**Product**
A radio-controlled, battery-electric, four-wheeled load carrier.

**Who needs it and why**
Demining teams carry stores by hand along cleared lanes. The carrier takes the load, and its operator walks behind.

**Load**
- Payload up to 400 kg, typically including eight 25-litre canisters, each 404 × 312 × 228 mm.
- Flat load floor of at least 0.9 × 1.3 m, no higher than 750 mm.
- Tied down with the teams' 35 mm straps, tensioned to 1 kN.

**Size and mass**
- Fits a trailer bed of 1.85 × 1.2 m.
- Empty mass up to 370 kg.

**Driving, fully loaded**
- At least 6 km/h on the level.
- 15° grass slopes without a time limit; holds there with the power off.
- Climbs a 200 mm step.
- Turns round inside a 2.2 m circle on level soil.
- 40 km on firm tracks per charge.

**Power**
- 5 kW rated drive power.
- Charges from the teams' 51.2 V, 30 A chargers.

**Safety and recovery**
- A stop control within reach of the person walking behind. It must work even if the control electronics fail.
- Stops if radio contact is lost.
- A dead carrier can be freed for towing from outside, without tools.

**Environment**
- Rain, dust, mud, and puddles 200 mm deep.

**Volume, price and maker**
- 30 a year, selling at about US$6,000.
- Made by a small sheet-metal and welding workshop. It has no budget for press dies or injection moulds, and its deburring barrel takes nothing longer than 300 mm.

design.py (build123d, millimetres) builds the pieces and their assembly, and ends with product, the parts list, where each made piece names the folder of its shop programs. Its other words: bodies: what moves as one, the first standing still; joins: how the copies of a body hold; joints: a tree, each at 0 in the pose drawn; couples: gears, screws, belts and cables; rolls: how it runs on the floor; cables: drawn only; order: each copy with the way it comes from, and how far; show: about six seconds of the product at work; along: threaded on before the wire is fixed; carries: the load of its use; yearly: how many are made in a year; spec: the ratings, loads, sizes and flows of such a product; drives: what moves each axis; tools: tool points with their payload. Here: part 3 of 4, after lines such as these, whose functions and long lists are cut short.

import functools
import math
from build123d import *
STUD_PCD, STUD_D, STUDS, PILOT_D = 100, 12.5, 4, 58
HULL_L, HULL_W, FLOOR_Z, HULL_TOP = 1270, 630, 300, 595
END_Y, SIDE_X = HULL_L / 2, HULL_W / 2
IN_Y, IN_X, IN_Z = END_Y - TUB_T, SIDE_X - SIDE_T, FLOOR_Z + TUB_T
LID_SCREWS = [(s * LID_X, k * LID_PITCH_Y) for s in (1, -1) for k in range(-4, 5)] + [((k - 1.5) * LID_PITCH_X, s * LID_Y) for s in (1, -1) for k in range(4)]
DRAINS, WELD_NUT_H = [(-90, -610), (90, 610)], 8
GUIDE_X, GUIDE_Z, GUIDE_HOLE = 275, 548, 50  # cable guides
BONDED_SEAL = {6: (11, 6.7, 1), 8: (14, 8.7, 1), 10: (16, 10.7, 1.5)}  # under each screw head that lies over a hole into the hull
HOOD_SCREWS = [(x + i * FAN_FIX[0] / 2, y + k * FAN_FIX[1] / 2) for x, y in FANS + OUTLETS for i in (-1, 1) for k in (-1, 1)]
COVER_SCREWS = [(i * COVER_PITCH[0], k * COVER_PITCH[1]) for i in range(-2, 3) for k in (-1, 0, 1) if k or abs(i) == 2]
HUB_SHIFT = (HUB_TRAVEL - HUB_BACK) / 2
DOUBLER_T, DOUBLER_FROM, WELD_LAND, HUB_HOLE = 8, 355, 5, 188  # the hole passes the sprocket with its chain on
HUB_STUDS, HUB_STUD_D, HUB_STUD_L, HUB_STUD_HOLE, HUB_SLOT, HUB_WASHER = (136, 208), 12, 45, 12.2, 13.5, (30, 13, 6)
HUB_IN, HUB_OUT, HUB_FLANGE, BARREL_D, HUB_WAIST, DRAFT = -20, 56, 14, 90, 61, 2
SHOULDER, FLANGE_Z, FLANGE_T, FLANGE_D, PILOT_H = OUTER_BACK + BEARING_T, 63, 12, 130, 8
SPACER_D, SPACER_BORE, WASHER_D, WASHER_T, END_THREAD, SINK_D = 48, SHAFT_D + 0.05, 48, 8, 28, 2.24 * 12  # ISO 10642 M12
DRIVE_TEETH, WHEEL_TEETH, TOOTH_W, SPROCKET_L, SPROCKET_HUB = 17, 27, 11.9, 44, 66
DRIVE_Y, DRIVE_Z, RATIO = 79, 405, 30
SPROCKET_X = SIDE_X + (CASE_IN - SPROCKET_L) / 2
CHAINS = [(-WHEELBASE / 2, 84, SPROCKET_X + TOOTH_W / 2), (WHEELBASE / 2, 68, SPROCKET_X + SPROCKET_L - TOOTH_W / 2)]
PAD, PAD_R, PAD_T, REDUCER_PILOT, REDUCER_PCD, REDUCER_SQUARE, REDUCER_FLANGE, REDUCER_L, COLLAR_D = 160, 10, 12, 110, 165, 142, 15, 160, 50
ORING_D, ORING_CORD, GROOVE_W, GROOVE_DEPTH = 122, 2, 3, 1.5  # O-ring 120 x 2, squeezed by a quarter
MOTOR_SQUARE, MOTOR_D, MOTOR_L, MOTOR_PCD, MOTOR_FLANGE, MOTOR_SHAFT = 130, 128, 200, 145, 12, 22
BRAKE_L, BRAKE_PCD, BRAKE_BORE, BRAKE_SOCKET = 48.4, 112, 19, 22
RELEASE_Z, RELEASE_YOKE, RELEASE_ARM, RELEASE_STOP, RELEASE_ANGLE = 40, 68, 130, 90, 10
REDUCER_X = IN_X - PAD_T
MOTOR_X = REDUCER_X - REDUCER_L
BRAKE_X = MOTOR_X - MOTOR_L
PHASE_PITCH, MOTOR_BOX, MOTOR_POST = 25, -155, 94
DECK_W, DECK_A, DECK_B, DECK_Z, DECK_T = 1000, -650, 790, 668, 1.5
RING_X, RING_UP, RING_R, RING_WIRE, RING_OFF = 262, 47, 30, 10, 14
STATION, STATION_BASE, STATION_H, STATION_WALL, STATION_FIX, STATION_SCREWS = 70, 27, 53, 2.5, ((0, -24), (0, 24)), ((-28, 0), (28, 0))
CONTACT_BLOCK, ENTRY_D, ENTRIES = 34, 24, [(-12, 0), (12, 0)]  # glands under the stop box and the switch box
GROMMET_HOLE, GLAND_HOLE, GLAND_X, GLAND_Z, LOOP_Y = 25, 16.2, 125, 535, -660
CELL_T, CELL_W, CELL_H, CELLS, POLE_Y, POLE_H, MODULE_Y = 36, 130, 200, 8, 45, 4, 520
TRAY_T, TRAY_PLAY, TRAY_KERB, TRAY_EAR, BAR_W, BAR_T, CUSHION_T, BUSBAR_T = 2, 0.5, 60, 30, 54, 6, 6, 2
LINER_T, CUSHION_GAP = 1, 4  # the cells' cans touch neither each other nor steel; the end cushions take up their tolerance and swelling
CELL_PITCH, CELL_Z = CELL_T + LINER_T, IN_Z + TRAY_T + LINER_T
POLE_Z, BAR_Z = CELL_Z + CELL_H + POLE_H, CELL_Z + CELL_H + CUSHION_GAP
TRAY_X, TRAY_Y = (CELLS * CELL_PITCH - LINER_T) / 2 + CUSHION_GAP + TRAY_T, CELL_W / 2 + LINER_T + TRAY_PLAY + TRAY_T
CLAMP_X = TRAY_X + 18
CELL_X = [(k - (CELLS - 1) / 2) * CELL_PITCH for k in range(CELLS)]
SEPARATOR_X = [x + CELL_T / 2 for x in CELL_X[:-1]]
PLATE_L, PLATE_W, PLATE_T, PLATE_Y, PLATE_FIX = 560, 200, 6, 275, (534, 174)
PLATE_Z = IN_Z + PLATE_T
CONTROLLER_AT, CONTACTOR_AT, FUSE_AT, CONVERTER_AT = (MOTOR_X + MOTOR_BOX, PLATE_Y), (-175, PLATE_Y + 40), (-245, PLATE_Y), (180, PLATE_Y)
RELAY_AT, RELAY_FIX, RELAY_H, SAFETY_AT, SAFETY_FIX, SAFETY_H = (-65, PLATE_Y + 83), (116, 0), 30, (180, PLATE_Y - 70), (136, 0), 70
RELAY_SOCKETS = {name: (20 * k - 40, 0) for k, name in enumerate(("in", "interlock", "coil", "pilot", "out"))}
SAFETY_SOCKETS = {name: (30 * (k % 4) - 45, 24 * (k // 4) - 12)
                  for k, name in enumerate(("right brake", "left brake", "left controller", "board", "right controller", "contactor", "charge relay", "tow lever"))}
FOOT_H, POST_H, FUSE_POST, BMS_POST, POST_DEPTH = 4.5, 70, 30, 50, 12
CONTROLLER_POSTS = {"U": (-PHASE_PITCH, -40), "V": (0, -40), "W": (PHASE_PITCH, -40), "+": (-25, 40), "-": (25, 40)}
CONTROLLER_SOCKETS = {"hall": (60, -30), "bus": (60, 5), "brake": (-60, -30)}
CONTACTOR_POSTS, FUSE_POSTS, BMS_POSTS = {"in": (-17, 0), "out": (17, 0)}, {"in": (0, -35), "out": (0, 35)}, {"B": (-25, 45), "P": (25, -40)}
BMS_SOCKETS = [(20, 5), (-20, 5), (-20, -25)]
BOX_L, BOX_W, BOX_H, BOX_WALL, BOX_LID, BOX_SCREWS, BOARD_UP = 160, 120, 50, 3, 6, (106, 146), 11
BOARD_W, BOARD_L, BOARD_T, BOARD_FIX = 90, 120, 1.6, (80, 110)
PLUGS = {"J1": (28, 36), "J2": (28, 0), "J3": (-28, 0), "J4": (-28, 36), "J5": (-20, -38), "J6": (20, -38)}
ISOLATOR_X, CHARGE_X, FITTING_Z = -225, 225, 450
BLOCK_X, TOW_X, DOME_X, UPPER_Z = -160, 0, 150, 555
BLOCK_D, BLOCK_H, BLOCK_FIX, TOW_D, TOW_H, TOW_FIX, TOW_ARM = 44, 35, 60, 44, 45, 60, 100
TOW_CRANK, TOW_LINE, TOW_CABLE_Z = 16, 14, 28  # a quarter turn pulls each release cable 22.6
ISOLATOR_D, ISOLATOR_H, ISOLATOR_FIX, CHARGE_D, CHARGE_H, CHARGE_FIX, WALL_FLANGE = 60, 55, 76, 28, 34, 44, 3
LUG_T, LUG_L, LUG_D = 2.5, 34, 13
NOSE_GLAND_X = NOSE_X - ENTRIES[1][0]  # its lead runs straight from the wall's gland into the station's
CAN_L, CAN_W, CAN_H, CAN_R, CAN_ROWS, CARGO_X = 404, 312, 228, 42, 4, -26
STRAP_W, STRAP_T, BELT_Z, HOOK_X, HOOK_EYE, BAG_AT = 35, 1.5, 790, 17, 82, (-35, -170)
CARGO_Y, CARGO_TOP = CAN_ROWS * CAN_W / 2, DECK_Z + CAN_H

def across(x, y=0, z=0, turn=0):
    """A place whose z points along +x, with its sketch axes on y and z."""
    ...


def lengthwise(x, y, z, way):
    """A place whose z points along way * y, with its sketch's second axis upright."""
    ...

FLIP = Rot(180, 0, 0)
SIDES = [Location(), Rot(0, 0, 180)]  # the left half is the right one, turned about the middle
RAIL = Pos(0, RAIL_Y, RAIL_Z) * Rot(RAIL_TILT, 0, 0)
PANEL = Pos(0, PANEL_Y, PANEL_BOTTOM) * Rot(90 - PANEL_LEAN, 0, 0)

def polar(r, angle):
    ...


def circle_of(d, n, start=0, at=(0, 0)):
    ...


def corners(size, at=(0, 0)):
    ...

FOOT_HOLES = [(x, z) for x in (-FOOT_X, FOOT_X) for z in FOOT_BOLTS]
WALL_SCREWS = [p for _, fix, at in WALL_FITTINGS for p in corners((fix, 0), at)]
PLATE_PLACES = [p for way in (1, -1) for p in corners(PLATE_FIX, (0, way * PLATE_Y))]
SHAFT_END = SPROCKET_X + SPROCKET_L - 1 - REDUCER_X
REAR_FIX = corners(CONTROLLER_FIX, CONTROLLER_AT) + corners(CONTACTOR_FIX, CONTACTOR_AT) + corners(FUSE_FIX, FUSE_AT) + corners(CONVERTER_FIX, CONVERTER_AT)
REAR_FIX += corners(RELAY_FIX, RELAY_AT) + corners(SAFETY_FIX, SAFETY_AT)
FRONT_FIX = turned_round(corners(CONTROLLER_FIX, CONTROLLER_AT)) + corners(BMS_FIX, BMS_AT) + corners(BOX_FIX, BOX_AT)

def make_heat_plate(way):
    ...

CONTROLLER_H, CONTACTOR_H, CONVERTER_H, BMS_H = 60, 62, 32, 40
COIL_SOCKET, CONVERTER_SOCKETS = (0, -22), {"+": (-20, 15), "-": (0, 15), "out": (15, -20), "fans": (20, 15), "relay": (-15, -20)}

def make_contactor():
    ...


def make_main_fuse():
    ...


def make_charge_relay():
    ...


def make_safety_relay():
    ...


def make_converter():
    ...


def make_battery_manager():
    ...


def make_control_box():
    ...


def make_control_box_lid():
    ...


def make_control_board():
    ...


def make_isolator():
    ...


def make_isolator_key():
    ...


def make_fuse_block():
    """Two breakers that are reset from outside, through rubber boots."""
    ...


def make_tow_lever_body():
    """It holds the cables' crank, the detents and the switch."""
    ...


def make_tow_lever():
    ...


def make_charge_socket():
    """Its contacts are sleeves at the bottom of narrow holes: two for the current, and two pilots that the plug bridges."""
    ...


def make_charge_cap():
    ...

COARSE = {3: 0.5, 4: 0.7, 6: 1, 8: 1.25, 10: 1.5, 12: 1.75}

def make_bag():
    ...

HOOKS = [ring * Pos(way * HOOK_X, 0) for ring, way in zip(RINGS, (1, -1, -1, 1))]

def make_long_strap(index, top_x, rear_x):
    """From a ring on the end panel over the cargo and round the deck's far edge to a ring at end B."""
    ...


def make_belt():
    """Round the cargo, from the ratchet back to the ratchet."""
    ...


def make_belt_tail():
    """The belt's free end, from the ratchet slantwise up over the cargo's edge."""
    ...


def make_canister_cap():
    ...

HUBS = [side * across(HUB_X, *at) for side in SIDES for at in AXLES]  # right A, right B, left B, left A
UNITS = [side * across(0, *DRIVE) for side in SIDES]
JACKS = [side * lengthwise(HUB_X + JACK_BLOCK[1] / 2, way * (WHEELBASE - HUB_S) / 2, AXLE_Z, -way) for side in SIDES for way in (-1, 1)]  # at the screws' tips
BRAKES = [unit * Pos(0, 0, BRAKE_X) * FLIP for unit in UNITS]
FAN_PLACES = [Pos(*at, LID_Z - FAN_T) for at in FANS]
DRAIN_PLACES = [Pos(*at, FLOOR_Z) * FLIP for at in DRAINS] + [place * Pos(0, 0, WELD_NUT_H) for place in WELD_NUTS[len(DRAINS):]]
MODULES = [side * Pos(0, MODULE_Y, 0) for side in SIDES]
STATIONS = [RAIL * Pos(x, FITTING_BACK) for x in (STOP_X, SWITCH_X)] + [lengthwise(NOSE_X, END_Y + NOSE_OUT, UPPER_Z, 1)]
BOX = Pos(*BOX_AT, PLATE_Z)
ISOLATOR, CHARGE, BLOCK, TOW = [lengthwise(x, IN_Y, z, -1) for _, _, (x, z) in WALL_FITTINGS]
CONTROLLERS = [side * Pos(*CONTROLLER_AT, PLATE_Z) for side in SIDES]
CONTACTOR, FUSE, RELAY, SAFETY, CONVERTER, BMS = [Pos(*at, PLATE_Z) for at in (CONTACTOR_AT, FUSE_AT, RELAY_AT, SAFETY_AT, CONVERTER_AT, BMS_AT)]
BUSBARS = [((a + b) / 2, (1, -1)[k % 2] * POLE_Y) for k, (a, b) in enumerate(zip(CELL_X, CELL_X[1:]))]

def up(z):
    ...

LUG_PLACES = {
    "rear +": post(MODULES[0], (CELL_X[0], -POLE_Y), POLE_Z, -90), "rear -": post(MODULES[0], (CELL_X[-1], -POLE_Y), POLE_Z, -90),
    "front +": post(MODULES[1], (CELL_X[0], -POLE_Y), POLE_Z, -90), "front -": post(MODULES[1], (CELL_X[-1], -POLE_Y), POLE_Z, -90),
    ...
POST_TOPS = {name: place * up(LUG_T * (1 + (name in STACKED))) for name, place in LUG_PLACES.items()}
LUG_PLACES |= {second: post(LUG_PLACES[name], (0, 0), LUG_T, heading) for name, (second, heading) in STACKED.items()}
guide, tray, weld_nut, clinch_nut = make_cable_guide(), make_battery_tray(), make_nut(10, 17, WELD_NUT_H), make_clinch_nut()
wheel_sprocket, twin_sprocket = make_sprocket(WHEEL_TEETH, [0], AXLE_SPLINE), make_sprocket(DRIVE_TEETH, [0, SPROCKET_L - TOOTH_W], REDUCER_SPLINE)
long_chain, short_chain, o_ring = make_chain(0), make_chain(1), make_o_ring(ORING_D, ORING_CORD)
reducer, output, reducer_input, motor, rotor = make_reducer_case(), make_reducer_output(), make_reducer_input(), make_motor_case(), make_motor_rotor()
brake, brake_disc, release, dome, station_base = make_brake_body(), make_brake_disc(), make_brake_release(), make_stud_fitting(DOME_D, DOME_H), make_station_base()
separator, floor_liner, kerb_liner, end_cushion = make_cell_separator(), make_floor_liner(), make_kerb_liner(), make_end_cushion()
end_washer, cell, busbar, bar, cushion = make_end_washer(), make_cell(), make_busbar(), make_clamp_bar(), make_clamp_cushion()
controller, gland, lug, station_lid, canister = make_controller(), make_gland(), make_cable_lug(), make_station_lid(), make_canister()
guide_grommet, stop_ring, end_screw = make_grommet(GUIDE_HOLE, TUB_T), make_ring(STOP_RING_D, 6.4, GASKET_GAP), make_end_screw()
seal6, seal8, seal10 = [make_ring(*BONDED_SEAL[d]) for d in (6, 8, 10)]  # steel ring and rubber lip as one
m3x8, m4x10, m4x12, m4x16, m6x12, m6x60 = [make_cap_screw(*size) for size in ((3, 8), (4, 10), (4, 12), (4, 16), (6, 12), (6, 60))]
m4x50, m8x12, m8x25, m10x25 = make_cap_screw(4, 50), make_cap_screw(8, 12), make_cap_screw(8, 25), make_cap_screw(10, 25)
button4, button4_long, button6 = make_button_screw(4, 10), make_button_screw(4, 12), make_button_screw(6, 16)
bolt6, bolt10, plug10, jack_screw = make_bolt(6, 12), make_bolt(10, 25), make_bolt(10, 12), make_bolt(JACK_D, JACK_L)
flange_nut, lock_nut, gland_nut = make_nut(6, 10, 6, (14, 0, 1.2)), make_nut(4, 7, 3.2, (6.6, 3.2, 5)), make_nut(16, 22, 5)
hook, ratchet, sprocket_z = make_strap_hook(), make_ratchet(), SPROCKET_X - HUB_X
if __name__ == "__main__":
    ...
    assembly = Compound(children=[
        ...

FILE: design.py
        *[unit * up(REDUCER_X + GROOVE_DEPTH / 2) * o_ring for unit in UNITS],  # Reducer O-ring
        *[unit * up(REDUCER_X) * reducer for unit in UNITS],  # Reducer case
        *[unit * up(REDUCER_X) * output for unit in UNITS],  # Reducer output
        *[unit * up(REDUCER_X) * reducer_input for unit in UNITS],  # Reducer input
        *[unit * Pos(*at, REDUCER_X - REDUCER_FLANGE) * FLIP * m10x25 for unit in UNITS for at in circle_of(REDUCER_PCD, 4, 45)],  # Reducer screw
        *[unit * up(MOTOR_X) * motor for unit in UNITS],  # Motor case
        *[unit * up(MOTOR_X) * rotor for unit in UNITS],  # Motor rotor
        *[unit * Pos(*at, MOTOR_X - MOTOR_FLANGE) * FLIP * m8x25 for unit in UNITS for at in circle_of(MOTOR_PCD, 4)],  # Motor screw
        *[place * brake for place in BRAKES],  # Brake body
        *[place * brake_disc for place in BRAKES],  # Brake disc
        *[place * up(RELEASE_Z) * release for place in BRAKES],  # Brake release
        *[unit * Pos(*at, BRAKE_X - BRAKE_L) * FLIP * m6x60 for unit in UNITS for at in circle_of(BRAKE_PCD, 3, -90)],  # Brake screw
        *[unit * up(SPROCKET_X) * twin_sprocket for unit in UNITS],  # Twin sprocket
        *[unit * up(SPROCKET_X + SPROCKET_L) * end_washer for unit in UNITS],  # End washer
        *[unit * up(SPROCKET_X + SPROCKET_L + WASHER_T) * end_screw for unit in UNITS],  # End screw
        *[side * across(CHAINS[0][2]) * long_chain for side in SIDES],  # Long chain
        *[side * across(CHAINS[1][2]) * short_chain for side in SIDES],  # Short chain

        *[module * up(IN_Z) * tray for module in MODULES],  # Battery tray
        *[module * Pos(x, 0, BAR_Z - TRAY_T) * FLIP * clinch_nut for module in MODULES for x in (-CLAMP_X, CLAMP_X)],  # Clinch nut
        *[module * Pos(x, 0, CELL_Z) * Rot(0, 0, 180 * k) * cell for module in MODULES for k, x in enumerate(CELL_X)],  # Cell
        *[module * up(CELL_Z - LINER_T) * floor_liner for module in MODULES],  # Floor liner
        *[module * lengthwise(0, way * (TRAY_Y - TRAY_T), IN_Z + 2 * TRAY_T + TRAY_KERB / 2, -way) * kerb_liner for module in MODULES for way in (1, -1)],  # Kerb liner
        *[module * across(x, 0, CELL_Z + CELL_H / 2) * separator for module in MODULES for x in SEPARATOR_X],  # Cell separator
        *[module * end * across(TRAY_T - TRAY_X, 0, CELL_Z + CELL_H / 2) * end_cushion for module in MODULES for end in SIDES],  # End cushion
        *[module * up(BAR_Z - CUSHION_T) * cushion for module in MODULES],  # Clamp cushion
        *[module * up(BAR_Z) * bar for module in MODULES],  # Clamp bar
        *[module * Pos(x, 0, BAR_Z + BAR_T) * m6x12 for module in MODULES for x in (-CLAMP_X, CLAMP_X)],  # Clamp screw
        *[module * Pos(*at, POLE_Z) * busbar for module in MODULES for at in BUSBARS],  # Busbar
        *[module * Pos(*p, POLE_Z + BUSBAR_T) * bolt6 for module in MODULES for at in BUSBARS for p in corners((CELL_PITCH, 0), at)],  # Busbar screw

        Pos(0, PLATE_Y, IN_Z) * make_heat_plate(1),  # Rear heat plate-1
        Pos(0, -PLATE_Y, IN_Z) * make_heat_plate(-1),  # Front heat plate-1
        *[Pos(*at, FLOOR_Z) * FLIP * seal6 for at in PLATE_PLACES],  # Plate screw seal
        *[Pos(*at, FLOOR_Z - BONDED_SEAL[6][2]) * FLIP * button6 for at in PLATE_PLACES],  # Plate screw
        *[Pos(*at, PLATE_Z) * flange_nut for at in PLATE_PLACES],  # Plate nut
        *[place * controller for place in CONTROLLERS],  # Motor controller
        CONTACTOR * make_contactor(),  # Contactor-1
        FUSE * make_main_fuse(),  # Main fuse-1
        RELAY * make_charge_relay(),  # Charge relay-1
        SAFETY * make_safety_relay(),  # Safety relay-1
        CONVERTER * make_converter(),  # Converter-1
        BMS * make_battery_manager(),  # Battery manager-1
        BOX * make_control_box(),  # Control box-1
        *[Pos(*at, PLATE_Z + FOOT_H) * m4x10 for at in REAR_FIX + FRONT_FIX],  # Unit screw
        BOX * up(BOARD_UP) * make_control_board(),  # Control board-1
        *[BOX * Pos(*at, BOARD_UP + BOARD_T) * m3x8 for at in corners(BOARD_FIX)],  # Board screw
        BOX * up(BOX_H) * make_control_box_lid(),  # Control box lid-1
        *[BOX * Pos(*at, BOX_H + BOX_LID) * m4x16 for at in corners(BOX_SCREWS)],  # Box lid screw
        *[BOX * Pos(*at, BOX_H + BOX_LID) * gland for at in PLUGS.values()],  # Gland
        lengthwise(GLAND_X, -IN_Y, GLAND_Z, 1) * gland,  # Gland-7
        lengthwise(GLAND_X, -END_Y, GLAND_Z, -1) * gland_nut,  # Gland nut-6
        lengthwise(NOSE_GLAND_X, END_Y, UPPER_Z, 1) * gland,  # Gland-8
        lengthwise(NOSE_GLAND_X, IN_Y, UPPER_Z, -1) * gland_nut,  # Gland nut-7
        BLOCK * make_fuse_block(),  # Fuse block-1
        TOW * make_tow_lever_body(),  # Tow lever body-1
        TOW * make_tow_lever(),  # Tow lever-1
        ISOLATOR * make_isolator(),  # Isolator-1
        ISOLATOR * make_isolator_key(),  # Isolator key-1
        CHARGE * make_charge_socket(),  # Charge socket-1
        CHARGE * make_charge_cap(),  # Charge cap-1
        *[lengthwise(x, END_Y + WALL_FLANGE, z, 1) * button4 for x, z in WALL_SCREWS],  # Wall screw
        *[place * lug for place in LUG_PLACES.values()],  # Cable lug
        *[place * bolt6 for place in POST_TOPS.values()],  # Terminal screw

        *[Pos(CARGO_X + i * CAN_L / 2, (k + 0.5) * CAN_W - CARGO_Y, DECK_Z) * canister for i in (1, -1) for k in range(CAN_ROWS)],  # Canister
        lengthwise(CARGO_X - CAN_R - 10, -CARGO_Y, CARGO_TOP - CAN_R - 18, -1) * make_canister_cap(),  # Canister cap-1
        Pos(*BAG_AT, CARGO_TOP) * make_bag(),  # Bag-1
        Location() * make_belt(),  # Cargo belt-1
        Location() * make_belt_tail(),  # Belt tail-1
        across(CARGO_X + CAN_L + 2.5 * STRAP_T, 0, BELT_Z + 20) * ratchet,  # Ratchet-1
        *[place * hook for place in HOOKS],  # Strap hook
        HOOKS[0] * Pos(0, HOOK_EYE - 60, RING_OFF + 12.5) * Rot(0, 0, 90) * ratchet,  # Strap ratchet-1
        Location() * make_long_strap(0, -255, -255),  # Left strap-1
        Location() * make_long_strap(1, 190, 220),  # Right strap-1
    ])


# ---------------------------------------------------------------- product

GREEN, ZINC, BLACK = "#5d6e4b paint", "zinc steel", "black plastic"
STEEL, STRONG_STEEL, ALLOY = "mild steel S235", "structural steel S355", "aluminium 5052-H32"


def made(folder, material=STEEL, finish=GREEN, **more):
    return {"folder": folder, "material": material, "finish": finish, **more}


def bought(name, material, finish, grams, threads=(), **more):
    return {"bought": name, "material": material, "finish": finish, "grams": grams, **({"threads": list(threads)} if threads else {}), **more}


def thread(d, at, z0, z1, male=False, pitch=None):
    return {"male": male, "d": d, "pitch": pitch or COARSE[d], "from": [*at, z0], "to": [*at, z1]}


def posts(places, z):
    return [thread(6, at, z, z - POST_DEPTH) for at in places]


def copies(name, *numbers):
    """Names of copies: all up to a count, or from a first to a last."""
    first, last = numbers if len(numbers) == 2 else (1, numbers[0])
    return [f"{name}-{k}" for k in range(first, last + 1)]


def share(name, k, count):
    """The k-th run of count copies."""
    return copies(name, k * count + 1, (k + 1) * count)


def point(place, x=0, y=0, z=0):
    return [round(v, 2) for v in (place * Pos(x, y, z)).position]


def normal(place, way=1):
    return [round(way * v, 4) + 0 for v in Plane(place).z_dir]


WHEEL = "tractor wheel, 145/80-13 bar-lug tyre on a 4.00B x 13 steel rim, 4 x 100"
MOTOR = "brushless motor 48 V 2.5 kW 3000 rpm, 8 N m, 20 N m peak, with Hall sensors, thermistor and rear shaft"
REDUCER = "planetary reducer 30:1, two stages, 140 class, 600 N m, output on taper roller bearings for 20 kN radial, splined shaft DIN 5480 W40 x 2"
BRAKE = "spring-applied brake 16 N m, 48 V 30 W, bore 19, 128 x 48.4, with hand release and cable stop"
TAPER = "taper roller bearing 32008, 40 x 68 x 19"
FAN = "axial fan 120 x 120 x 38, 12 V, 185 m3/h"
RELEASE = "brake release lever for two Bowden cables, 90 degrees with detents, NC switch, IP66, panel mount, with flange gasket"
SOCKET = "charging socket, two finger-proof female contacts and two pilots, 60 V 30 A, IP67, with flange gasket and cap"
STOP = "emergency stop station, round 70, 40 mm head, 2 NC, IP65"
SWITCH = "selector switch station, round 70, 2 positions, 1 NO, IP65"
ISOLATOR_SWITCH = "battery isolator switch 60 V 275 A, IP67, panel mount, with flange gasket"
ENCLOSURE = "polycarbonate enclosure 160 x 120 x 56, flanged, IP65, lid tapped M16"
EYE = "weld-on lashing ring 50 x 10 with saddle, 1000 daN"
LASHING, STRAP = "ratchet lashing strap 35 mm, endless", "ratchet lashing strap 35 mm with two J-hooks"

pieces = {
    "Hull tub": made("hull_tub"), "Hull side": made("hull_side"), "Left hull side": made("left_hull_side"),
    "Case band": made("case_band", STRONG_STEEL), "Case wall": made("case_wall", STRONG_STEEL),
    "Hub doubler": made("hub_doubler", STRONG_STEEL), "Far hub doubler": made("far_hub_doubler", STRONG_STEEL), "Jack block": made("jack_block"),
    "Reducer pad": made("reducer_pad"), "Crossmember": made("crossmember"),

    "Side ledge": made("side_ledge"), "End ledge": made("end_ledge"), "Cable guide": made("cable_guide"), "Chain cover": made("chain_cover", ALLOY),
    "Case top": made("case_top"), "Cover gasket": made("cover_gasket", "foam", "black foam"), "Ring backing": made("ring_backing"), "Bearer cap": made("bearer_cap"),
    "Lid": made("lid", ALLOY), "Lid gasket": made("lid_gasket", "foam", "black foam"),
    "Deck sheet": made("deck_sheet"), "Deck side tube": made("deck_side_tube"), "Deck end tube": made("deck_end_tube"), "Deck bearer": made("deck_bearer"),
    "Deck rib": made("deck_rib"), "Deck outrigger": made("deck_outrigger"), "Deck leg": made("deck_leg"), "Leg stop": made("leg_stop"), "Leg shim": made("leg_shim", finish=ZINC),
    "End panel": made("end_panel"), "Strut": made("strut"), "Rail": made("rail"), "Frame foot": made("frame_foot"), "Stop bracket": made("stop_bracket"),
    "Hub housing": made("hub_housing", "aluminium A356"), "Axle": made("axle", "alloy steel 42CrMo4"), "End washer": made("end_washer", "steel C45", ZINC),
    "Cone spacer": made("cone_spacer", "steel C45", "blackened steel"), "Sprocket spacer": made("sprocket_spacer", "steel C45", "blackened steel"),
    "Cell separator": made("cell_separator", "PET", "white plastic"), "Floor liner": made("floor_liner", "PET", "white plastic"), "Kerb liner": made("kerb_liner", "PET", "white plastic"),
    "Battery tray": made("battery_tray"), "Clamp bar": made("clamp_bar"),
    "Clamp cushion": made("clamp_cushion", "foam", "black foam"), "End cushion": made("end_cushion", "foam", "black foam"), "Busbar": made("busbar", "copper", "tin"),
    "Rear heat plate": made("rear_heat_plate", ALLOY, "aluminium"), "Front heat plate": made("front_heat_plate", ALLOY, "aluminium"),
    "Control board": made("control_board", "FR4", "green plastic"),

    "Tyre": bought(WHEEL, "rubber", "#4a4a4c rubber", 6500), "Rim": bought(WHEEL, "steel", GREEN, 5000),
    "Wheel stud": bought("wheel stud M12 x 1.5 x 33, knurled, 10.9", "steel", "blackened steel", 40, [thread(12, (0, 0), FLANGE_T, 33, True, 1.5)]),
    "Wheel nut": bought("wheel nut M12 x 1.5, 60 degree cone", "steel", "blackened steel", 24, [thread(12, (0, 0), 13, -3.4, pitch=1.5)]),
    "Bearing cup": bought(TAPER, "bearing steel 100Cr6", "ground steel", 89), "Bearing cone": bought(TAPER, "bearing steel 100Cr6", "ground steel", 181),
    "Shaft seal": bought("rotary shaft seal 50 x 68 x 8, type AS, nbr", "rubber", "black rubber", 30),
    "Bearing shim": bought("shim ring 40 x 50 x 1, steel, DIN 988", "steel", "steel", 5.5),
    "Hub stud": bought("welding stud M12 x 45, unplated", STRONG_STEEL, "steel", 35, [thread(HUB_STUD_D, (0, 0), DOUBLER_T + HUB_FLANGE, HUB_STUD_L, True)]),
    "Hub washer": bought("thick washer DIN 7349 M12, 13 x 30 x 6", "steel", ZINC, 27),
    "Wheel sprocket": bought("sprocket 60-1, 27 teeth, hardened, with a wire-cut splined bore 40 x 1 x 37", "steel C45", "steel", 2350),
    "Twin sprocket": bought("double simplex sprocket 60-1, 17 teeth, hardened, splined bore DIN 5480 N40 x 2", "steel C45", "steel", 1600),
    "Long chain": bought("roller chain 60H-1, through-hardened pins, 55 kN, 84 pitches with connecting link", "steel", "grey steel", 2900),
    "Short chain": bought("roller chain 60H-1, through-hardened pins, 55 kN, 68 pitches with connecting link", "steel", "grey steel", 2350),
    "Reducer case": bought(REDUCER, "steel", "grey paint", 6500, [thread(8, at, -REDUCER_L, 18 - REDUCER_L) for at in circle_of(MOTOR_PCD, 4)]),
    "Reducer output": bought(REDUCER, "steel", "steel", 2800, [thread(12, (0, 0), SHAFT_END, SHAFT_END - END_THREAD)]),
    "Reducer input": bought(REDUCER, "steel", "steel", 700),
    "Motor case": bought(MOTOR, "aluminium", "black paint", 5800, [thread(6, at, -MOTOR_L, 15 - MOTOR_L) for at in circle_of(BRAKE_PCD, 3, -90)] + [
        {"male": False, "d": 6, "pitch": 1, "from": [0, MOTOR_POST, MOTOR_BOX + k * PHASE_PITCH], "to": [0, MOTOR_POST - POST_DEPTH, MOTOR_BOX + k * PHASE_PITCH]} for k in (-1, 0, 1)]),
    "Motor rotor": bought(MOTOR, "steel", "steel", 2400),
    "Brake body": bought(BRAKE, "steel", ZINC, 2340), "Brake disc": bought(BRAKE, "steel hub, aluminium disc with linings", "black linings", 255),
    "Brake release": bought(BRAKE, "steel", ZINC, 140),
    "Tow lever body": bought(RELEASE, "PA6-GF30", BLACK, 130), "Tow lever": bought(RELEASE, "aluminium", "red paint", 130),
    "Fan frame": bought(FAN, "PBT-GF30", BLACK, 180), "Fan rotor": bought(FAN, "PBT-GF30", "dark grey plastic", 124),
    "Vent hood": bought("roof vent hood 150 x 150 for a 120 fan, with filter mat and gasket, IP55", "ASA", BLACK, 130),
    "Ring saddle": bought(EYE, STEEL, GREEN, 45), "Lashing ring": bought(EYE, "steel", "black paint", 115),

    "Cell": bought("LiFePO4 prismatic cell 3.2 V 100 Ah, 2C, 3C for 30 s, 130 x 36 x 200", "aluminium", "blue plastic", 1980, posts(corners((0, 2 * POLE_Y)), CELL_H + POLE_H)),
    "Motor controller": bought("brushless motor controller 48 V, 60 A, 150 A peak, RS485, with brake output and hard-wired enable", "aluminium", "aluminium", 1600, posts(CONTROLLER_POSTS.values(), POST_H)),
    "Contactor": bought("DC contactor 250 A, 500 A for 30 s, coil 12 V 6 W, with mirror contact and a precharge relay and resistor on the coil's supply", "PA6-GF30", BLACK, 430, posts(CONTACTOR_POSTS.values(), POST_H)),
    "Main fuse": bought("time-lag fuse 200 A 80 V DC in its holder", "PA6-GF30", BLACK, 160, posts(FUSE_POSTS.values(), FUSE_POST)),
    "Fuse block": bought("panel block with two push-button breakers, 40 A and 5 A, 80 V DC, IP66, with flange gasket", "PA6-GF30", BLACK, 90),
    "Charge relay": bought("DC relay 60 V 50 A, coil 12 V 2 W, with NC contact, sealed", "PA6-GF30", BLACK, 110),
    "Safety relay": bought("safety relay 12 V 2.4 W, two channels with cross-fault detection, feedback loop, 4 NO for 60 V DC 1.5 A inductive, IP65", "PC", "yellow plastic", 320),
    "Converter": bought("DC converter 48 V to 12 V 5 A", "aluminium", "aluminium", 280),
    "Battery manager": bought("battery management unit 16S LiFePO4 300 A, RS485, with cell protection and thermistors", "aluminium", "red paint", 700, posts(BMS_POSTS.values(), BMS_POST)),
    "Control box": bought(ENCLOSURE, "PC", "light grey plastic", 220, [thread(3, at, BOARD_UP, BOARD_UP - 8) for at in corners(BOARD_FIX)] + [thread(4, at, BOX_H, BOX_H - 12) for at in corners(BOX_SCREWS)]),
    "Control box lid": bought(ENCLOSURE, "PC", "clear", 120, [thread(16, at, BOX_LID, 0, pitch=1.5) for at in PLUGS.values()]),
    "Isolator": bought(ISOLATOR_SWITCH, "PA6-GF30", BLACK, 260, posts(corners((40, 0)), ISOLATOR_H)),
    "Isolator key": bought(ISOLATOR_SWITCH, "PA6", "red plastic", 20),
    "Charge socket": bought(SOCKET, "PA6-GF30", BLACK, 60), "Charge cap": bought(SOCKET, "rubber", "black rubber", 6),
    "Stop box": bought(STOP, "ABS", BLACK, 71, [thread(4, at, STATION_BASE, STATION_BASE - 12) for at in STATION_SCREWS] + [thread(16, at, 0, 8, pitch=1.5) for at in ENTRIES]),
    "Stop box lid": bought(STOP, "ABS", "white plastic", 54), "Stop button": bought(STOP, "PA6", "red plastic", 14),
    "Switch box": bought(SWITCH, "ABS", BLACK, 71, [thread(4, at, STATION_BASE, STATION_BASE - 12) for at in STATION_SCREWS] + [thread(16, at, 0, 8, pitch=1.5) for at in ENTRIES]),
    "Switch box lid": bought(SWITCH, "ABS", "white plastic", 54), "Switch knob": bought(SWITCH, "PA6", BLACK, 8),
    "Radio dome": bought("radio control receiver 5 V with its antenna in a dome, M16 stud, IP67", "ASA", BLACK, 50, [thread(16, (0, 0), 0, -12, True, 1.5)]),
    "Status lamp": bought("LED signal lamp 5 V 15 mA, M16, IP67", "PC", "dark green plastic", 8, [thread(16, (0, 0), 0, -12, True, 1.5)]),
    "Vent": bought("membrane breather plug M16 x 1.5, IP67", "PA6", BLACK, 6, [thread(16, (0, 0), 0, -8, True, 1.5)]),
    "Gland": {"bought": "GLAND M16"}, "Gland nut": bought("gland lock nut M16 x 1.5", "brass", "nickel", 7, [thread(16, (0, 0), 0, 5, pitch=1.5)]),
    "Guide grommet": bought("rubber grommet for a 50 mm hole, 50 x 44, 2 mm panel", "rubber", "black rubber", 7, flexible=True),
    "Panel grommet": bought("rubber grommet for a 25 mm hole, 25 x 19, 2 mm panel", "rubber", "black rubber", 3, flexible=True),
    "Cable lug": bought("tubular cable lug M6, 16 to 35 mm2", "copper", "tin", 14),

    "Weld nut": bought("weld nut DIN 929 M10", STEEL, GREEN, 11, [thread(10, (0, 0), 0, WELD_NUT_H)]), "Cover nut": bought("closed weld nut M6 with flange", STEEL, GREEN, 8, [thread(6, (0, 0), 0, 10)]),
    "Leg nut": bought("closed weld nut M10 with flange", STEEL, GREEN, 27, [thread(10, (0, 0), 0, 16)]), "Wall nut": bought("closed weld nut M4 with flange", STEEL, GREEN, 3, [thread(4, (0, 0), 0, 7)]),
    **{name: bought("spacer ring 6.4 x 12 x 3", "steel", ZINC, 2) for name in ("Lid stop ring", "Cover stop ring")},
    **{name: bought(f"bonded seal M{d}, {BONDED_SEAL[d][1]} x {BONDED_SEAL[d][0]} x {BONDED_SEAL[d][2]}, nitrile", "steel", ZINC, round(d * d / 100, 1))
       for name, d in (("Lid screw seal", 6), ("Cover screw seal", 6), ("Plate screw seal", 6), ("Frame seal", 8), ("Drain seal", 10))},
    "Plate nut": bought("flange nut DIN 6923 M6, serrated", "steel", ZINC, 3, [thread(6, (0, 0), 0, 6)]),
    # Screws in tapped metal are set with medium threadlocker, which is not drawn
    **{name: {"bought": size} for name, size in {
        "Clinch nut": "CLINCH M6", "Drain plug": "ISO4017 M10x12", "Cover screw": "ISO7380 M6x16", "Lid screw": "ISO7380 M6x16", "Leg washer": "ISO7089 M10",
        "Leg bolt": "ISO4017 M10x25", "Frame screw": "ISO4762 M8x12", "Station screw": "ISO7380 M4x12", "Station nut": "ISO10511 M4", "Station lid screw": "ISO4762 M4x12",
        "Hub nut": "ISO4032 M12", "Hub O-ring": "ORING 200x4", "End screw": "ISO10642 M12x30", "Reducer screw": "ISO4762 M10x25", "Motor screw": "ISO4762 M8x25",
        "Brake screw": "ISO4762 M6x60", "Jack screw": "ISO4017 M8x45", "Jack nut": "ISO4032 M8", "Hood screw": "ISO4762 M4x50", "Hood nut": "ISO10511 M4", "Clamp screw": "ISO4762 M6x12",
        "Busbar screw": "ISO4017 M6x12", "Terminal screw": "ISO4017 M6x12", "Unit screw": "ISO4762 M4x10", "Board screw": "ISO4762 M3x8", "Box lid screw": "ISO4762 M4x16",
        "Wall screw": "ISO7380 M4x10", "Plate screw": "ISO7380 M6x16", "Station gland": "GLAND M16", "Reducer O-ring": "ORING 120x2"}.items()},

    "Canister": bought("canister 25 l", "HDPE", "#26262b plastic", 1200, prop=True), "Bag": bought("kit bag", "fabric", "#2e2d33 fabric", 800, prop=True),
    "Cargo belt": bought(LASHING, "fabric webbing", "#ff8c1a fabric", 200, prop=True), "Ratchet": bought(LASHING, "steel", "#e8701a paint", 450, prop=True),
    "Belt tail": bought(LASHING, "fabric webbing", "#ff8c1a fabric", 25, prop=True), "Canister cap": bought("canister 25 l", "HDPE", "white plastic", 20, prop=True),
    "Left strap": bought(STRAP, "fabric webbing", "#ff8c1a fabric", 110), "Right strap": bought(STRAP, "fabric webbing", "#ff8c1a fabric", 110),
    "Strap hook": bought(STRAP, "steel", ZINC, 60), "Strap ratchet": bought(STRAP, "steel", ZINC, 450),
}

SIDE_NAMES = ["right", "left"]
WHEEL_NAMES = ["right wheel A", "right wheel B", "left wheel B", "left wheel A"]
CHAIN_NAMES = ["Long chain-1", "Short chain-1", "Long chain-2", "Short chain-2"]
X = [1, 0, 0]

bodies, joints, couples, joins, order = {"chassis": []}, [], [], [], []
for k, side in enumerate(SIDE_NAMES):
    n = k + 1
    bodies[f"{side} output"] = [f"Reducer output-{n}", f"Twin sprocket-{n}", f"End washer-{n + 4}", f"End screw-{n + 4}"]
    bodies[f"{side} rotor"] = [f"{name}-{n}" for name in ("Motor rotor", "Reducer input", "Brake disc")]
    bodies |= {f"{side} release": [f"Brake release-{n}"], f"{side} fan": [f"Fan rotor-{n}"]}
    joints += [{"name": f"{side} drive", "type": "hinge", "on": "chassis", "moves": f"{side} output", "at": point(UNITS[k], z=SPROCKET_X), "axis": X},
               {"name": f"{side} rotor", "type": "hinge", "on": "chassis", "moves": f"{side} rotor", "at": point(UNITS[k], z=MOTOR_X), "axis": X},
               {"name": f"{side} release", "type": "hinge", "on": "chassis", "moves": f"{side} release", "at": point(BRAKES[k], z=RELEASE_Z),
                "axis": normal(BRAKES[k] * Rot(0, 90, 0), -1), "range": [0, RELEASE_ANGLE]},
               {"name": f"{side} fan", "type": "hinge", "on": "chassis", "moves": f"{side} fan", "at": point(FAN_PLACES[k]), "axis": [0, 0, 1]}]
    couples += [{"follows": f"{side} rotor", "drive": f"{side} drive", "ratio": RATIO, "between": [f"Reducer input-{n}", f"Reducer output-{n}"], "unit": True},
                {"follows": f"{side} release", "drive": "tow lever", "ratio": RELEASE_ANGLE / 90, "cable": True}]
for k, wheel in enumerate(WHEEL_NAMES):
    n = k + 1
    bodies[wheel] = [f"{name}-{n}" for name in ("Axle", "Bearing cone", "Cone spacer", "Bearing shim", "Sprocket spacer", "Wheel sprocket", "End washer", "End screw", "Rim", "Tyre")]
    bodies[wheel] += [f"Bearing cone-{n + 4}"] + share("Wheel stud", k, STUDS) + share("Wheel nut", k, STUDS)
    joints.append({"name": wheel, "type": "hinge", "on": "chassis", "moves": wheel, "at": point(HUBS[k]), "axis": X})
    couples.append({"follows": wheel, "drive": f"{SIDE_NAMES[k // 2]} drive", "between": [f"Wheel sprocket-{n}", f"Twin sprocket-{k // 2 + 1}"], "belt": CHAIN_NAMES[k]})
    joins += [[f"Hub housing-{n}", f"{name}-{m}", "press"] for name in ("Bearing cup", "Shaft seal") for m in (n, n + 4)]
    joins += [[f"Axle-{n}", other, "press"] for other in share("Wheel stud", k, STUDS)]


bodies |= {"stop button": ["Stop button-1"], "front stop button": ["Stop button-2"], "switch knob": ["Switch knob-1"], "isolator key": ["Isolator key-1"], "tow lever": ["Tow lever-1"]}
joints += [{"name": "stop", "type": "slide", "on": "chassis", "moves": "stop button", "at": point(STATIONS[0], z=STATION_H), "axis": normal(RAIL, -1), "range": [0, 5], "holds_by": ["Stop box lid-1", "Stop button-1"]},
           {"name": "front stop", "type": "slide", "on": "chassis", "moves": "front stop button", "at": point(STATIONS[2], z=STATION_H), "axis": normal(STATIONS[2], -1), "range": [0, 5], "holds_by": ["Stop box lid-2", "Stop button-2"]},
           {"name": "switch", "type": "hinge", "on": "chassis", "moves": "switch knob", "at": point(STATIONS[1], z=STATION_H), "axis": normal(RAIL), "range": [0, 90], "holds_by": ["Switch box lid-1", "Switch knob-1"]},
           {"name": "isolator", "type": "hinge", "on": "chassis", "moves": "isolator key", "at": point(ISOLATOR), "axis": normal(ISOLATOR), "range": [0, 90], "holds_by": ["Isolator-1", "Isolator key-1"]},
           {"name": "tow lever", "type": "hinge", "on": "chassis", "moves": "tow lever", "at": point(TOW), "axis": normal(TOW), "range": [0, 90], "holds_by": ["Tow lever body-1", "Tow lever-1"]}]


def weld(base, *others):
    """MIG fillet welds."""
    joins.extend([base, other, "weld"] for other in others)


def put(names, way, travel=40):
    return {"put": [names] if isinstance(names, str) else names, "from": list(way), "travel": travel}


def via(names, *moves):
    return {"put": [names] if isinstance(names, str) else names, "path": [list(move) for move in moves]}


def group(name, steps):
    order.append({"group": name, "steps": steps})


UP, DOWN, FORE, AFT = [0, 0, 1], [0, 0, -1], [0, -1, 0], [0, 1, 0]
OUT, IN = [X, [-1, 0, 0]], [[-1, 0, 0], X]

# The hull is welded in a jig and coated, with the hubs' and the heat plates' seats masked; seams below the lid are continuous
for k, (side, plate) in enumerate(zip(SIDE_NAMES, ("Hull side-1", "Left hull side-1"))):
    n = k + 1
    inside, doublers = [f"Reducer pad-{n}", *share("Leg nut", k, 4), f"Cable guide-{n}", *copies("Weld nut", 2 * n + 1, 2 * n + 2)], [f"Far hub doubler-{n}", f"Hub doubler-{n}"]
    cover_nuts = share("Cover nut", k, len(COVER_SCREWS))
    weld(plate, *inside, *share("Leg stop", k, 2), "Hull tub-1", f"Case band-{n}", f"Case top-{n}", f"Side ledge-{n}", *copies("Crossmember", 3))
    weld(f"Case wall-{n}", *doublers, *cover_nuts, f"Case band-{n}", f"Case top-{n}")
    weld(f"Case band-{n}", f"Case top-{n}")
    weld(f"Reducer pad-{n}", "Hull tub-1")
    weld(f"Side ledge-{n}", *copies("End ledge", 2))
    for hub, doubler in enumerate(doublers, 2 * k):  # the studs are welded tight from behind, and ground flush
        weld(doubler, *share("Hub stud", hub, 4), f"Jack block-{hub + 1}", f"Case band-{n}", f"Case top-{n}")
    group(f"{side} side", [{"put": [plate]}, put(inside, IN[k]), put(f"Case band-{n}", OUT[k]), put(f"Case top-{n}", OUT[k], 80), put(share("Leg stop", k, 2), OUT[k])])
    group(f"{side} wall", [{"put": [f"Case wall-{n}"]}, put(doublers, OUT[k]), put(cover_nuts, IN[k]), put(share("Hub stud", k, 8) + share("Jack block", k, 2), OUT[k])])
tub_fittings = copies("Wall nut", len(WALL_SCREWS)) + copies("Ring backing", 3, 4)
weld("Hull tub-1", *copies("Crossmember", 3), *copies("Side ledge", 2), *copies("End ledge", 2), *copies("Battery tray", 2), *copies("Weld nut", 2), *copies("Ring saddle", 3, 4), *tub_fittings, "Stop bracket-1")
for n in (1, 2):
    group(f"tray {n}", [{"put": [f"Battery tray-{n}"]}, put(share("Clinch nut", n - 1, 2), DOWN, 220)])
order += [{"put": ["Hull tub-1"]}, put(tub_fittings, FORE), put(copies("Crossmember", 3) + copies("Weld nut", 2), UP, 320), put("@tray 1", UP, 320), put("@tray 2", UP, 320)]
order += [put([f"Ring saddle-{n}", f"Lashing ring-{n}"], AFT) for n in (3, 4)] + [put("Stop bracket-1", AFT)]
order += [put(f"@{side} {part}", OUT[k], 100) for part in ("side", "wall") for k, side in enumerate(SIDE_NAMES)]
order += [put(copies("Side ledge", 2), UP), put(copies("End ledge", 2), UP)]
order += [put(f"{name}-{k + 1}", normal(place)) for name in ("Drain seal", "Drain plug") for k, place in enumerate(DRAIN_PLACES)]
order += [put(copies("Vent", 2), UP)] + [via(f"Gland nut-{k + 1}", (0, 0, -60), (100 * OUT[k][0], 0, 0)) for k in (0, 1)]
order += [put("Guide grommet-1", FORE, 15), put("Guide grommet-2", FORE, 15)]
joins += [[f"Clinch nut-{k + 1}", f"Battery tray-{k // 2 + 1}", "press"] for k in range(4)]

# Hub cartridges are built and shimmed on the bench, and go in sprocket first, in the middle of their travel
for k, wheel in enumerate(WHEEL_NAMES):
    n, out, inward, middle = k + 1, OUT[k // 2], IN[k // 2], normal(JACKS[k])
    group(f"axle {n}", [{"put": [f"Axle-{n}"]}, put(share("Wheel stud", k, STUDS), inward)])
    group(f"hub {n}", [{"put": [f"Hub housing-{n}"]}, put([f"Bearing cup-{n}", f"Bearing cone-{n}"], out), put(f"Shaft seal-{n}", out), put(f"@axle {n}", out, 130),
                       put(f"Cone spacer-{n}", inward, 100), put(f"Bearing shim-{n}", inward, 100), put([f"Bearing cup-{n + 4}", f"Bearing cone-{n + 4}"], inward, 80),
                       put(f"Shaft seal-{n + 4}", inward, 60), put(f"Sprocket spacer-{n}", inward, 60), put(f"Wheel sprocket-{n}", inward, 60),
                       put(f"End washer-{n}", inward), put(f"End screw-{n}", inward)])
    group(f"jack {n}", [{"put": [f"Jack screw-{n}"]}, put(f"Jack nut-{n}", normal(JACKS[k], -1))])
    order += [put(f"Hub O-ring-{n}", out, 50), via(f"@hub {n}", normal(JACKS[k], -HUB_SHIFT), (100 * out[0], 0, 0)),
              put(share("Hub washer", k, 4), out), put(share("Hub nut", k, 4), out), put(f"@jack {n}", middle, 20)]

# Drive units and chains. A chain is drawn out through its hub's hole and laid round the sprocket as the hub goes in; its ends are joined in the window
for k, side in enumerate(SIDE_NAMES):
    n, out, inward = k + 1, OUT[k], IN[k]
    group(f"{side} unit", [{"put": [f"Reducer case-{n}", f"Reducer output-{n}", f"Reducer input-{n}"]}, put([f"Motor case-{n}", f"Motor rotor-{n}"], inward, 70),
                           *[via(screw, (40 * inward[0], 0, 0), (0, -inward[0] * y, z)) for screw, (y, z) in zip(share("Motor screw", k, 4), circle_of(200, 4))],
                           put([f"Brake body-{n}", f"Brake disc-{n}", f"Brake release-{n}"], inward), put(share("Brake screw", k, 3), inward, 70)])
    order += [via(f"Reducer O-ring-{n}", (100 * inward[0], 0, 0), (0, 0, 320)), via(f"@{side} unit", (132 * inward[0], 0, 0), (0, 0, 320)),
              *[via(screw, (60 * inward[0], 0, 0), (0, -inward[0] * y, 0), (0, 0, 300)) for screw, (y, _) in zip(share("Reducer screw", k, 4), circle_of(100, 4, 45))],
              put(f"Twin sprocket-{n}", out, 80), put(f"End washer-{n + 4}", out), put(f"End screw-{n + 4}", out)]
    order += [{"put": [chain], "in_place": "threaded"} for chain in CHAIN_NAMES[2 * k:2 * k + 2]]
    order += [put(names, out) for names in (f"Cover gasket-{n}", share("Cover stop ring", k, len(COVER_SCREWS)), f"Chain cover-{n}",
                                            share("Cover screw seal", k, len(COVER_SCREWS)), share("Cover screw", k, len(COVER_SCREWS)))]

# Electrics and battery
group("control box", [{"put": ["Control box-1"]}, put("Control board-1", UP, 60), put(copies("Board screw", 4), UP, 60), put("Control box lid-1", UP),
                      put(copies("Box lid screw", 4) + copies("Gland", len(PLUGS)), UP)])
order += [put(["Rear heat plate-1", "Front heat plate-1"], UP, 300), put(copies("Plate screw seal", 8), DOWN), put(copies("Plate screw", 8), DOWN), put(copies("Plate nut", 8), UP, 300),
          put(copies("Motor controller", 2) + ["Contactor-1", "Main fuse-1", "Charge relay-1", "Safety relay-1", "Converter-1", "Battery manager-1"], UP, 300), put("@control box", UP, 300),
          put(copies("Unit screw", len(REAR_FIX + FRONT_FIX)), UP, 300), put(["Isolator-1", "Isolator key-1"], AFT, 70), put(["Tow lever body-1", "Tow lever-1"], AFT, 60),
          put(["Charge socket-1", "Fuse block-1", "Radio dome-1"], AFT, 50), put(copies("Wall screw", len(WALL_SCREWS)), AFT), put("Charge cap-1", AFT),
          via("Gland-7", (0, 60, 0), (0, 0, 100)), put("Gland nut-6", FORE, 20), via("Gland nut-3", (0, -60, 0), (0, 0, 100)),
          put("Gland-8", AFT, 80), via("Gland nut-7", (0, -60, 0), (0, 0, 100))]
group("front stop box", [{"put": ["Stop box-2"]}, put(["Station gland-5", "Vent-3"], FORE)])
order += [put("@front stop box", AFT), put(copies("Station screw", 5, 6), AFT), via("Station nut-5", (0, -12, 0), (0, 0, -60)), via("Station nut-6", (0, -12, 0), (0, 0, 60)),
          put(["Stop box lid-2", "Stop button-2"], AFT), put(copies("Station lid screw", 5, 6), AFT)]
order += [put(copies(name, count), UP, 300) for name, count in (("Floor liner", 2), ("Kerb liner", 4), ("End cushion", 4), ("Cell", 2 * CELLS), ("Cell separator", 2 * len(SEPARATOR_X)))]
order += [put(copies("Clamp cushion", 2), UP, 100), put(copies("Clamp bar", 2), UP, 100), put(copies("Clamp screw", 4) + copies("Busbar", 2 * len(BUSBARS)), UP, 100),
          put(copies("Busbar screw", 4 * len(BUSBARS)), UP, 100)]
for name, places in (("Cable lug", list(LUG_PLACES.values())[:len(POST_TOPS)]), ("Cable lug", [None] * len(POST_TOPS) + list(LUG_PLACES.values())[len(POST_TOPS):]), ("Terminal screw", POST_TOPS.values())):
    ways = {f"{name}-{k + 1}": normal(place) for k, place in enumerate(places) if place}
    order += [via(names, [30 * v for v in way], (0, 0, 300)) for way in (UP, FORE) if (names := [copy for copy in ways if ways[copy] == way])]

joins += [[f"Clamp cushion-{n}", f"Clamp bar-{n}", "glue"] for n in (1, 2)]  # self-adhesive, like the liners
joins += [[liner, f"Battery tray-{k + 1}", "glue"] for k in (0, 1) for liner in [f"Floor liner-{k + 1}", *share("Kerb liner", k, 2), *share("End cushion", k, 2)]]

# Rail frame
weld("End panel-1", *copies("Strut", 2), *copies("Ring saddle", 2), *copies("Ring backing", 2))
weld("Rail-1", *copies("Strut", 2))
for n in (1, 2):
    weld(f"Strut-{n}", f"Frame foot-{n}")
    group(f"strut {n}", [{"put": [f"Strut-{n}"]}, put(f"Frame foot-{n}", IN[n - 1])])
ABOVE = normal(RAIL)
for k, name in enumerate(("Stop box", "Switch box")):
    group(name, [{"put": [f"{name}-1"]}, put(share("Station gland", k, 2), normal(RAIL, -1))])
group("rail frame", [{"put": ["End panel-1"]}, put(copies("Ring backing", 2), AFT, 80), *[put([f"Ring saddle-{n}", f"Lashing ring-{n}"], normal(PANEL)) for n in (1, 2)],
                     put("@strut 1", OUT[0], 60), put("@strut 2", OUT[1], 60), put("Rail-1", ABOVE, 60), put("Panel grommet-1", UP, 15), put("@Stop box", ABOVE), put("@Switch box", ABOVE),
                     put(copies("Station screw", 4), ABOVE), put(copies("Station nut", 4), normal(RAIL, -1)), put(["Stop box lid-1", "Stop button-1"], ABOVE),
                     put(["Switch box lid-1", "Switch knob-1"], ABOVE), put(copies("Station lid screw", 4), ABOVE),
                     put(["Radio dome-2", "Status lamp-1"], ABOVE), put(copies("Gland nut", 4, 5), normal(RAIL, -1), 15)])
group("lid", [{"put": ["Lid-1"]}, put(copies("Vent hood", 4), UP), *[put([f"Fan frame-{n}", f"Fan rotor-{n}"], DOWN) for n in (1, 2)], put(copies("Hood screw", len(HOOD_SCREWS)), UP, 60),
              *[via(f"Hood nut-{k + 1}", (0, 0, -12), ((-30, 30)[k % 4 // 2], (-30, 30)[k % 2], 0)) for k in range(len(HOOD_SCREWS))]])
order += [put("@rail frame", FORE, 60), *[via(f"{name}-{k + 1}", (0, 120, 0), (-x / 8, 0, 0), (0, 0, 200)) for name in ("Frame seal", "Frame screw") for k, (x, _) in enumerate(FOOT_HOLES)],
          put("Lid gasket-1", UP), put(copies("Lid stop ring", len(LID_SCREWS)), UP), put("@lid", UP, 60), *[put(copies(name, len(LID_SCREWS)), UP) for name in ("Lid screw seal", "Lid screw")]]

# The deck lifts off, after its eight bolts, to open the lid; unbolted, it stands on the chain cases between its stops, with the holes in line
for n in (1, 2):
    weld(f"Deck end tube-{n}", *copies("Deck side tube", 2), *copies("Deck bearer", 2))
    weld(f"Deck bearer-{n}", *copies("Deck rib", 3), *share("Deck outrigger", n - 1, 3), *share("Deck leg", n - 1, 2), *share("Bearer cap", n - 1, 2))
    weld(f"Deck side tube-{n}", *share("Deck outrigger", n - 1, 3))
weld("Deck sheet-1", *copies("Deck side tube", 2), *copies("Deck end tube", 2), *copies("Deck bearer", 2), *copies("Deck rib", 3))
group("deck", [{"put": ["Deck end tube-1"]}, put(copies("Deck bearer", 2) + copies("Deck side tube", 2), AFT), put("Deck end tube-2", AFT, 60),
               put(copies("Deck rib", 3) + copies("Deck outrigger", 6), UP), put(copies("Deck leg", 4) + copies("Bearer cap", 4), DOWN), put("Deck sheet-1", UP)])
order += [put("@deck", UP, 200), put(copies("Leg shim", 2), FORE, 70), put(copies("Leg shim", 3, 4), AFT, 70)]
order += [put(share(name, k, 4), OUT[k]) for k in (0, 1) for name in ("Leg washer", "Leg bolt")]

# Wheels and cargo
for k in range(4):
    order += [put([f"Rim-{k + 1}", f"Tyre-{k + 1}"], OUT[k // 2], 150), put(share("Wheel nut", k, STUDS), OUT[k // 2], 80)]
order += [put(name, UP, 250) for name in copies("Canister", 2 * CAN_ROWS) + ["Bag-1"]] + [put("Canister cap-1", FORE, 20)]
order += [via(f"Strap hook-{k + 1}", [round(-18 * v, 2) for v in Plane(place).y_dir], normal(place, 40)) for k, place in enumerate(HOOKS)]
order += [{"put": [name], "in_place": "tied"} for name in ("Cargo belt-1", "Belt tail-1", "Left strap-1", "Right strap-1")] + [put("Ratchet-1", X), put("Strap ratchet-1", normal(PANEL))]
joins += [[name, "Deck sheet-1", "rests"] for name in copies("Canister", 2 * CAN_ROWS)] + [["Bag-1", f"Canister-{n}", "rests"] for n in (1, 2, 5, 6)]
joins += [["Cargo belt-1", "Canister-1", "tie"]] + [[f"Strap hook-{n}", f"Lashing ring-{n}", "linked"] for n in range(1, 5)]  # open hooks, kept in by the straps' pull


def lead(d, colour, *points, widest=8):
    """A cable along straight legs, with the widest bends that they leave room for, up to so many diameters."""
    given = [Vector(*p) for p in points]
    way = given[:1] + [p for a, p, b in zip(given, given[1:], given[2:]) if (p - a).get_angle(b - p) > 0.5] + given[-1:]
    legs = [b - a for a, b in zip(way, way[1:])]
    turns = [0] + [math.tan(math.radians(a.get_angle(b)) / 2) for a, b in zip(legs, legs[1:])] + [0]
    through = [(way[0], legs[0])]
    for k in range(1, len(legs)):
        r = min(widest * d, *[0.98 * legs[i].length / (turns[i] + turns[i + 1]) for i in (k - 1, k)])
        before, after = legs[k - 1].normalized(), legs[k].normalized()
        middle = way[k] + (after - before).normalized() * r * (math.hypot(1, turns[k]) - 1)
        through += [(way[k] - before * r * turns[k], before), (middle, before + after), (way[k] + after * r * turns[k], after)]
    through.append((way[-1], legs[-1]))
    spots = [a for a, b in zip(through, through[1:]) if (a[0] - b[0]).length > d / 2 or a is through[0]] + through[-1:]
    return {"d": d, "finish": f"{colour} rubber", "through": [["chassis", [round(v, 1) for v in p], [round(v, 3) for v in u.normalized()]] for p, u in spots]}


def lug_end(name, far):
    """The mouth of a lug, and a point that far ahead of it."""
    return [point(LUG_PLACES[name], LUG_L + x, 0, LUG_D / 2) for x in (0, far)]


def rising(place, at, z, to):
    """A plug on top of a unit, and the point above it at a height."""
    x, y, z = point(place, *at, z)
    return [(x, y, z), (x, y, to)]


def screw_end(name, to):
    return rising(POST_TOPS[name], (0, 0), 4, to)


def plug(name, to):
    return rising(BOX, PLUGS[name], BOARD_UP + BOARD_T + 7, to)


def socket(place, sockets, high):
    """The plugs on top of a unit, by name."""
    return lambda name, to: rising(place, sockets[name], high + 10, to)


def inward(place, x, y, z, to):
    """A terminal at the back of a wall fitting, and the point that far ahead of it."""
    return [point(place, x, y, z), point(place, x, y, z + to)]


def bowden(k, *points):
    """A release cable from a brake's arm, through its stop, to a pin of the tow lever's crank."""
    way = (-1, 1)[k]
    cable = lead(5, "black", *[point(BRAKES[k], 0, -RELEASE_ARM, z) for z in (RELEASE_Z + 6, RELEASE_STOP + 70)], *points,
                 *[point(TOW, way * x, way * TOW_LINE, z) for x, z in ((85, 140), (85, TOW_CABLE_Z), (TOW_D / 2, TOW_CABLE_Z))])
    cable["through"][0][0] = f"{SIDE_NAMES[k]} release"
    cable["through"].insert(1, ["chassis", point(BRAKES[k], 0, -RELEASE_ARM, RELEASE_STOP), normal(BRAKES[k])])
    cable["through"].append(["tow lever", point(TOW, *polar(way * TOW_CRANK, 45), TOW_CABLE_Z), [-way, 0, 0]])
    return cable


def guided(way, x, z):
    """Through a cable guide from end A to end B, x and z off its middle."""
    return [(way * GUIDE_X + x, y, GUIDE_Z + z) for y in (-130, 130)]


def back(points):
    return points[::-1]


def both_sides(d, colour, *points):
    return [lead(d, colour, *[point(side, *p) for p in points]) for side in SIDES]


# Supply rails and what hangs on them
#   51.2 V, 115 A steady and 280 A for 10 s (both motors at peak torque and full speed), from 16 cells in series, 35 mm2:
#     rear + > main fuse > isolator > contactor > both controllers > battery manager > front -; front + is linked to rear -
#     each controller: three phases of 16 mm2 to its motor, a lead to the Hall sensors and thermistor, a lead to the safety relay (enable, brake output)
#     each brake coil, 0.6 A: from its controller's brake output through a contact of its own in the safety relay
#     charge socket, 30 A, 6 mm2: isolator > 40 A breaker > charge relay > socket, and back to the manager's side of minus; it is dead until the plug bridges the pilots
#     battery manager: a sense loom with thermistors to each module, and RS485 by way of the left controller
#   12 V, 2.3 A, from the converter, which hangs behind the isolator on the 5 A breaker: both fans, 1.1 A; the charge relay's coil, 0.2 A; J1 of the control board, 1 A
#     J2, J3: RS485 to the right and the left controller; J6: 5 V and signal of the receiver at end B, on a JST PH plug, which fits none of the other headers (JST XH)
#     J5: the rail's harness, with the stop button's two NC contacts, the on switch, the second receiver and the lamp, which shows charge and faults
#     J4: the safety relay, with both stop channels, its supply, and the contactor coil, 0.5 A, whose minus the board switches once the sticks are centred
# Stop circuit
#   Each of the two stop channels runs through a contact of the rail's button and one of the button at end B, in series.
#   The on switch, the tow lever's switch and the charge relay's NC contact lie in series with the safety relay's supply. It drops if either stop channel opens or if the two touch,
#   and doesn't pull in again while the contactor's mirror contact is open. Its four contacts cut the right brake coil, the left brake coil, both controllers' enable and the
#   contactor coil: the brakes shut with no processor's help, whatever the rolling motors feed back.
POWER, PHASE, SIGNAL, CHARGING, THIN = 12, 8, 6, 5, 4
contact_z = STATION_H - STATION_WALL - CONTACT_BLOCK
safety, relay, converter = socket(SAFETY, SAFETY_SOCKETS, SAFETY_H), socket(RELAY, RELAY_SOCKETS, RELAY_H), socket(CONVERTER, CONVERTER_SOCKETS, CONVERTER_H)
right_controller, left_controller = [socket(place, CONTROLLER_SOCKETS, CONTROLLER_H) for place in CONTROLLERS]
cables = [
    lead(POWER, "red", *lug_end("front +", 60), *guided(1, -10, 6), *back(lug_end("rear -", 60))),
    lead(POWER, "red", *lug_end("rear +", 60), (FUSE_AT[0], 250, 514), (FUSE_AT[0], 140, 514), *back(lug_end("fuse in", 66))),
    lead(POWER, "red", *lug_end("fuse out", 227), *back(lug_end("isolator in", 20))),
    lead(POWER, "red", *lug_end("isolator out", 62), *back(lug_end("contactor in", 70))),
    lead(POWER, "red", lug_end("contactor out", 0)[0], lug_end("right +", 0)[0]),
    lead(POWER, "red", *lug_end("contactor far", 70), (-200, 200, 470), *back(guided(-1, 8, 6)), (8 - GUIDE_X, -410, GUIDE_Z + 6), *back(lug_end("left +", 61))),
    lead(POWER, "black", *lug_end("front -", 210), *back(lug_end("manager B", 65))),
    lead(POWER, "black", *lug_end("manager P", 20), *back(lug_end("left -", 35))),
    lead(POWER, "black", *lug_end("manager far", 74), (-8 - GUIDE_X, -315, GUIDE_Z + 6), (-8 - GUIDE_X, 410, GUIDE_Z + 6), *back(lug_end("right -", 61))),
    *[lead(PHASE, colour, *lug_end(f"motor {k} {phase}", 43), *back(lug_end(f"controller {k} {phase}", 44))) for k in (0, 1) for phase, colour in zip("UVW", ("yellow", "green", "blue"))],
    *both_sides(SIGNAL, "black", (MOTOR_X + MOTOR_BOX + 50, DRIVE_Y, DRIVE_Z + 76), (MOTOR_X + MOTOR_BOX + 85, DRIVE_Y, DRIVE_Z + 76),
                *back(right_controller("hall", DRIVE_Z + 76))),
    lead(THIN, "yellow", *right_controller("brake", 445), (60, 215, 445), *back(safety("right controller", 445))),
    lead(THIN, "yellow", *left_controller("brake", 470), *guided(1, 15, -11), *back(safety("left controller", 500))),
    lead(THIN, "black", *safety("right brake", 526), (-50, 150, 526), *back(rising(BRAKES[0], (0, -MOTOR_D / 2 - 5), BRAKE_SOCKET, 526))),
    lead(THIN, "black", *safety("left brake", 512), (70, 0, 512), *back(rising(BRAKES[1], (0, -MOTOR_D / 2 - 5), BRAKE_SOCKET, 512))),
    lead(SIGNAL, "yellow", *safety("contactor", 462), (0, 262, 462), *back(rising(CONTACTOR, COIL_SOCKET, CONTACTOR_H + 10, 462))),
    lead(THIN, "yellow", *safety("charge relay", 474), (100, 330, 474), *back(relay("interlock", 474))),
    lead(THIN, "yellow", *safety("tow lever", 500), (200, 400, 520), *back(inward(TOW, 0, -10, TOW_H, 150))),
    bowden(0, (-220, 230, 550)), bowden(1, (225, 330, 561)),
    lead(SIGNAL, "grey", *rising(MODULES[1], (CELL_X[2], -POLE_Y), POLE_Z + BUSBAR_T + 4, 570), *back(rising(BMS, BMS_SOCKETS[0], BMS_H + 10, 570))),
    lead(SIGNAL, "grey", *rising(MODULES[0], (CELL_X[2], -POLE_Y), POLE_Z + BUSBAR_T + 4, 575), (-200, 330, 575), *back(guided(-1, 0, -10)), *back(rising(BMS, BMS_SOCKETS[1], BMS_H + 10, GUIDE_Z - 10))),
    lead(SIGNAL, "grey", *rising(BMS, BMS_SOCKETS[2], BMS_H + 10, 425), *back(rising(CONTROLLERS[1], (CONTROLLER_SOCKETS["bus"][0], CONTROLLER_SOCKETS["bus"][1] + 6), CONTROLLER_H + 10, 425))),
    lead(CHARGING, "red", *screw_end("isolator out", UPPER_Z - 8), *back(inward(BLOCK, -10, -8, BLOCK_H, 26))),
    lead(THIN, "red", *inward(BLOCK, 10, -8, BLOCK_H, 175), (60, 410, 490), *back(converter("+", 490))),
    lead(THIN, "black", *screw_end("right -", 412), *back(converter("-", 412))),
    lead(CHARGING, "red", *inward(BLOCK, 0, 10, BLOCK_H, 150), *back(relay("in", UPPER_Z + 10))),

    lead(CHARGING, "red", *inward(CHARGE, -5, 0, CHARGE_H, 166), *back(relay("out", FITTING_Z))),
    lead(CHARGING, "black", *inward(CHARGE, 5, 0, CHARGE_H, 236), *back(screw_end("right -", FITTING_Z))),
    lead(THIN, "grey", *inward(CHARGE, 0, 7, CHARGE_H, 156), *back(relay("pilot", FITTING_Z + 9))),
    lead(THIN, "red", *converter("relay", 420), (60, 335, 420), *back(relay("coil", 420))),
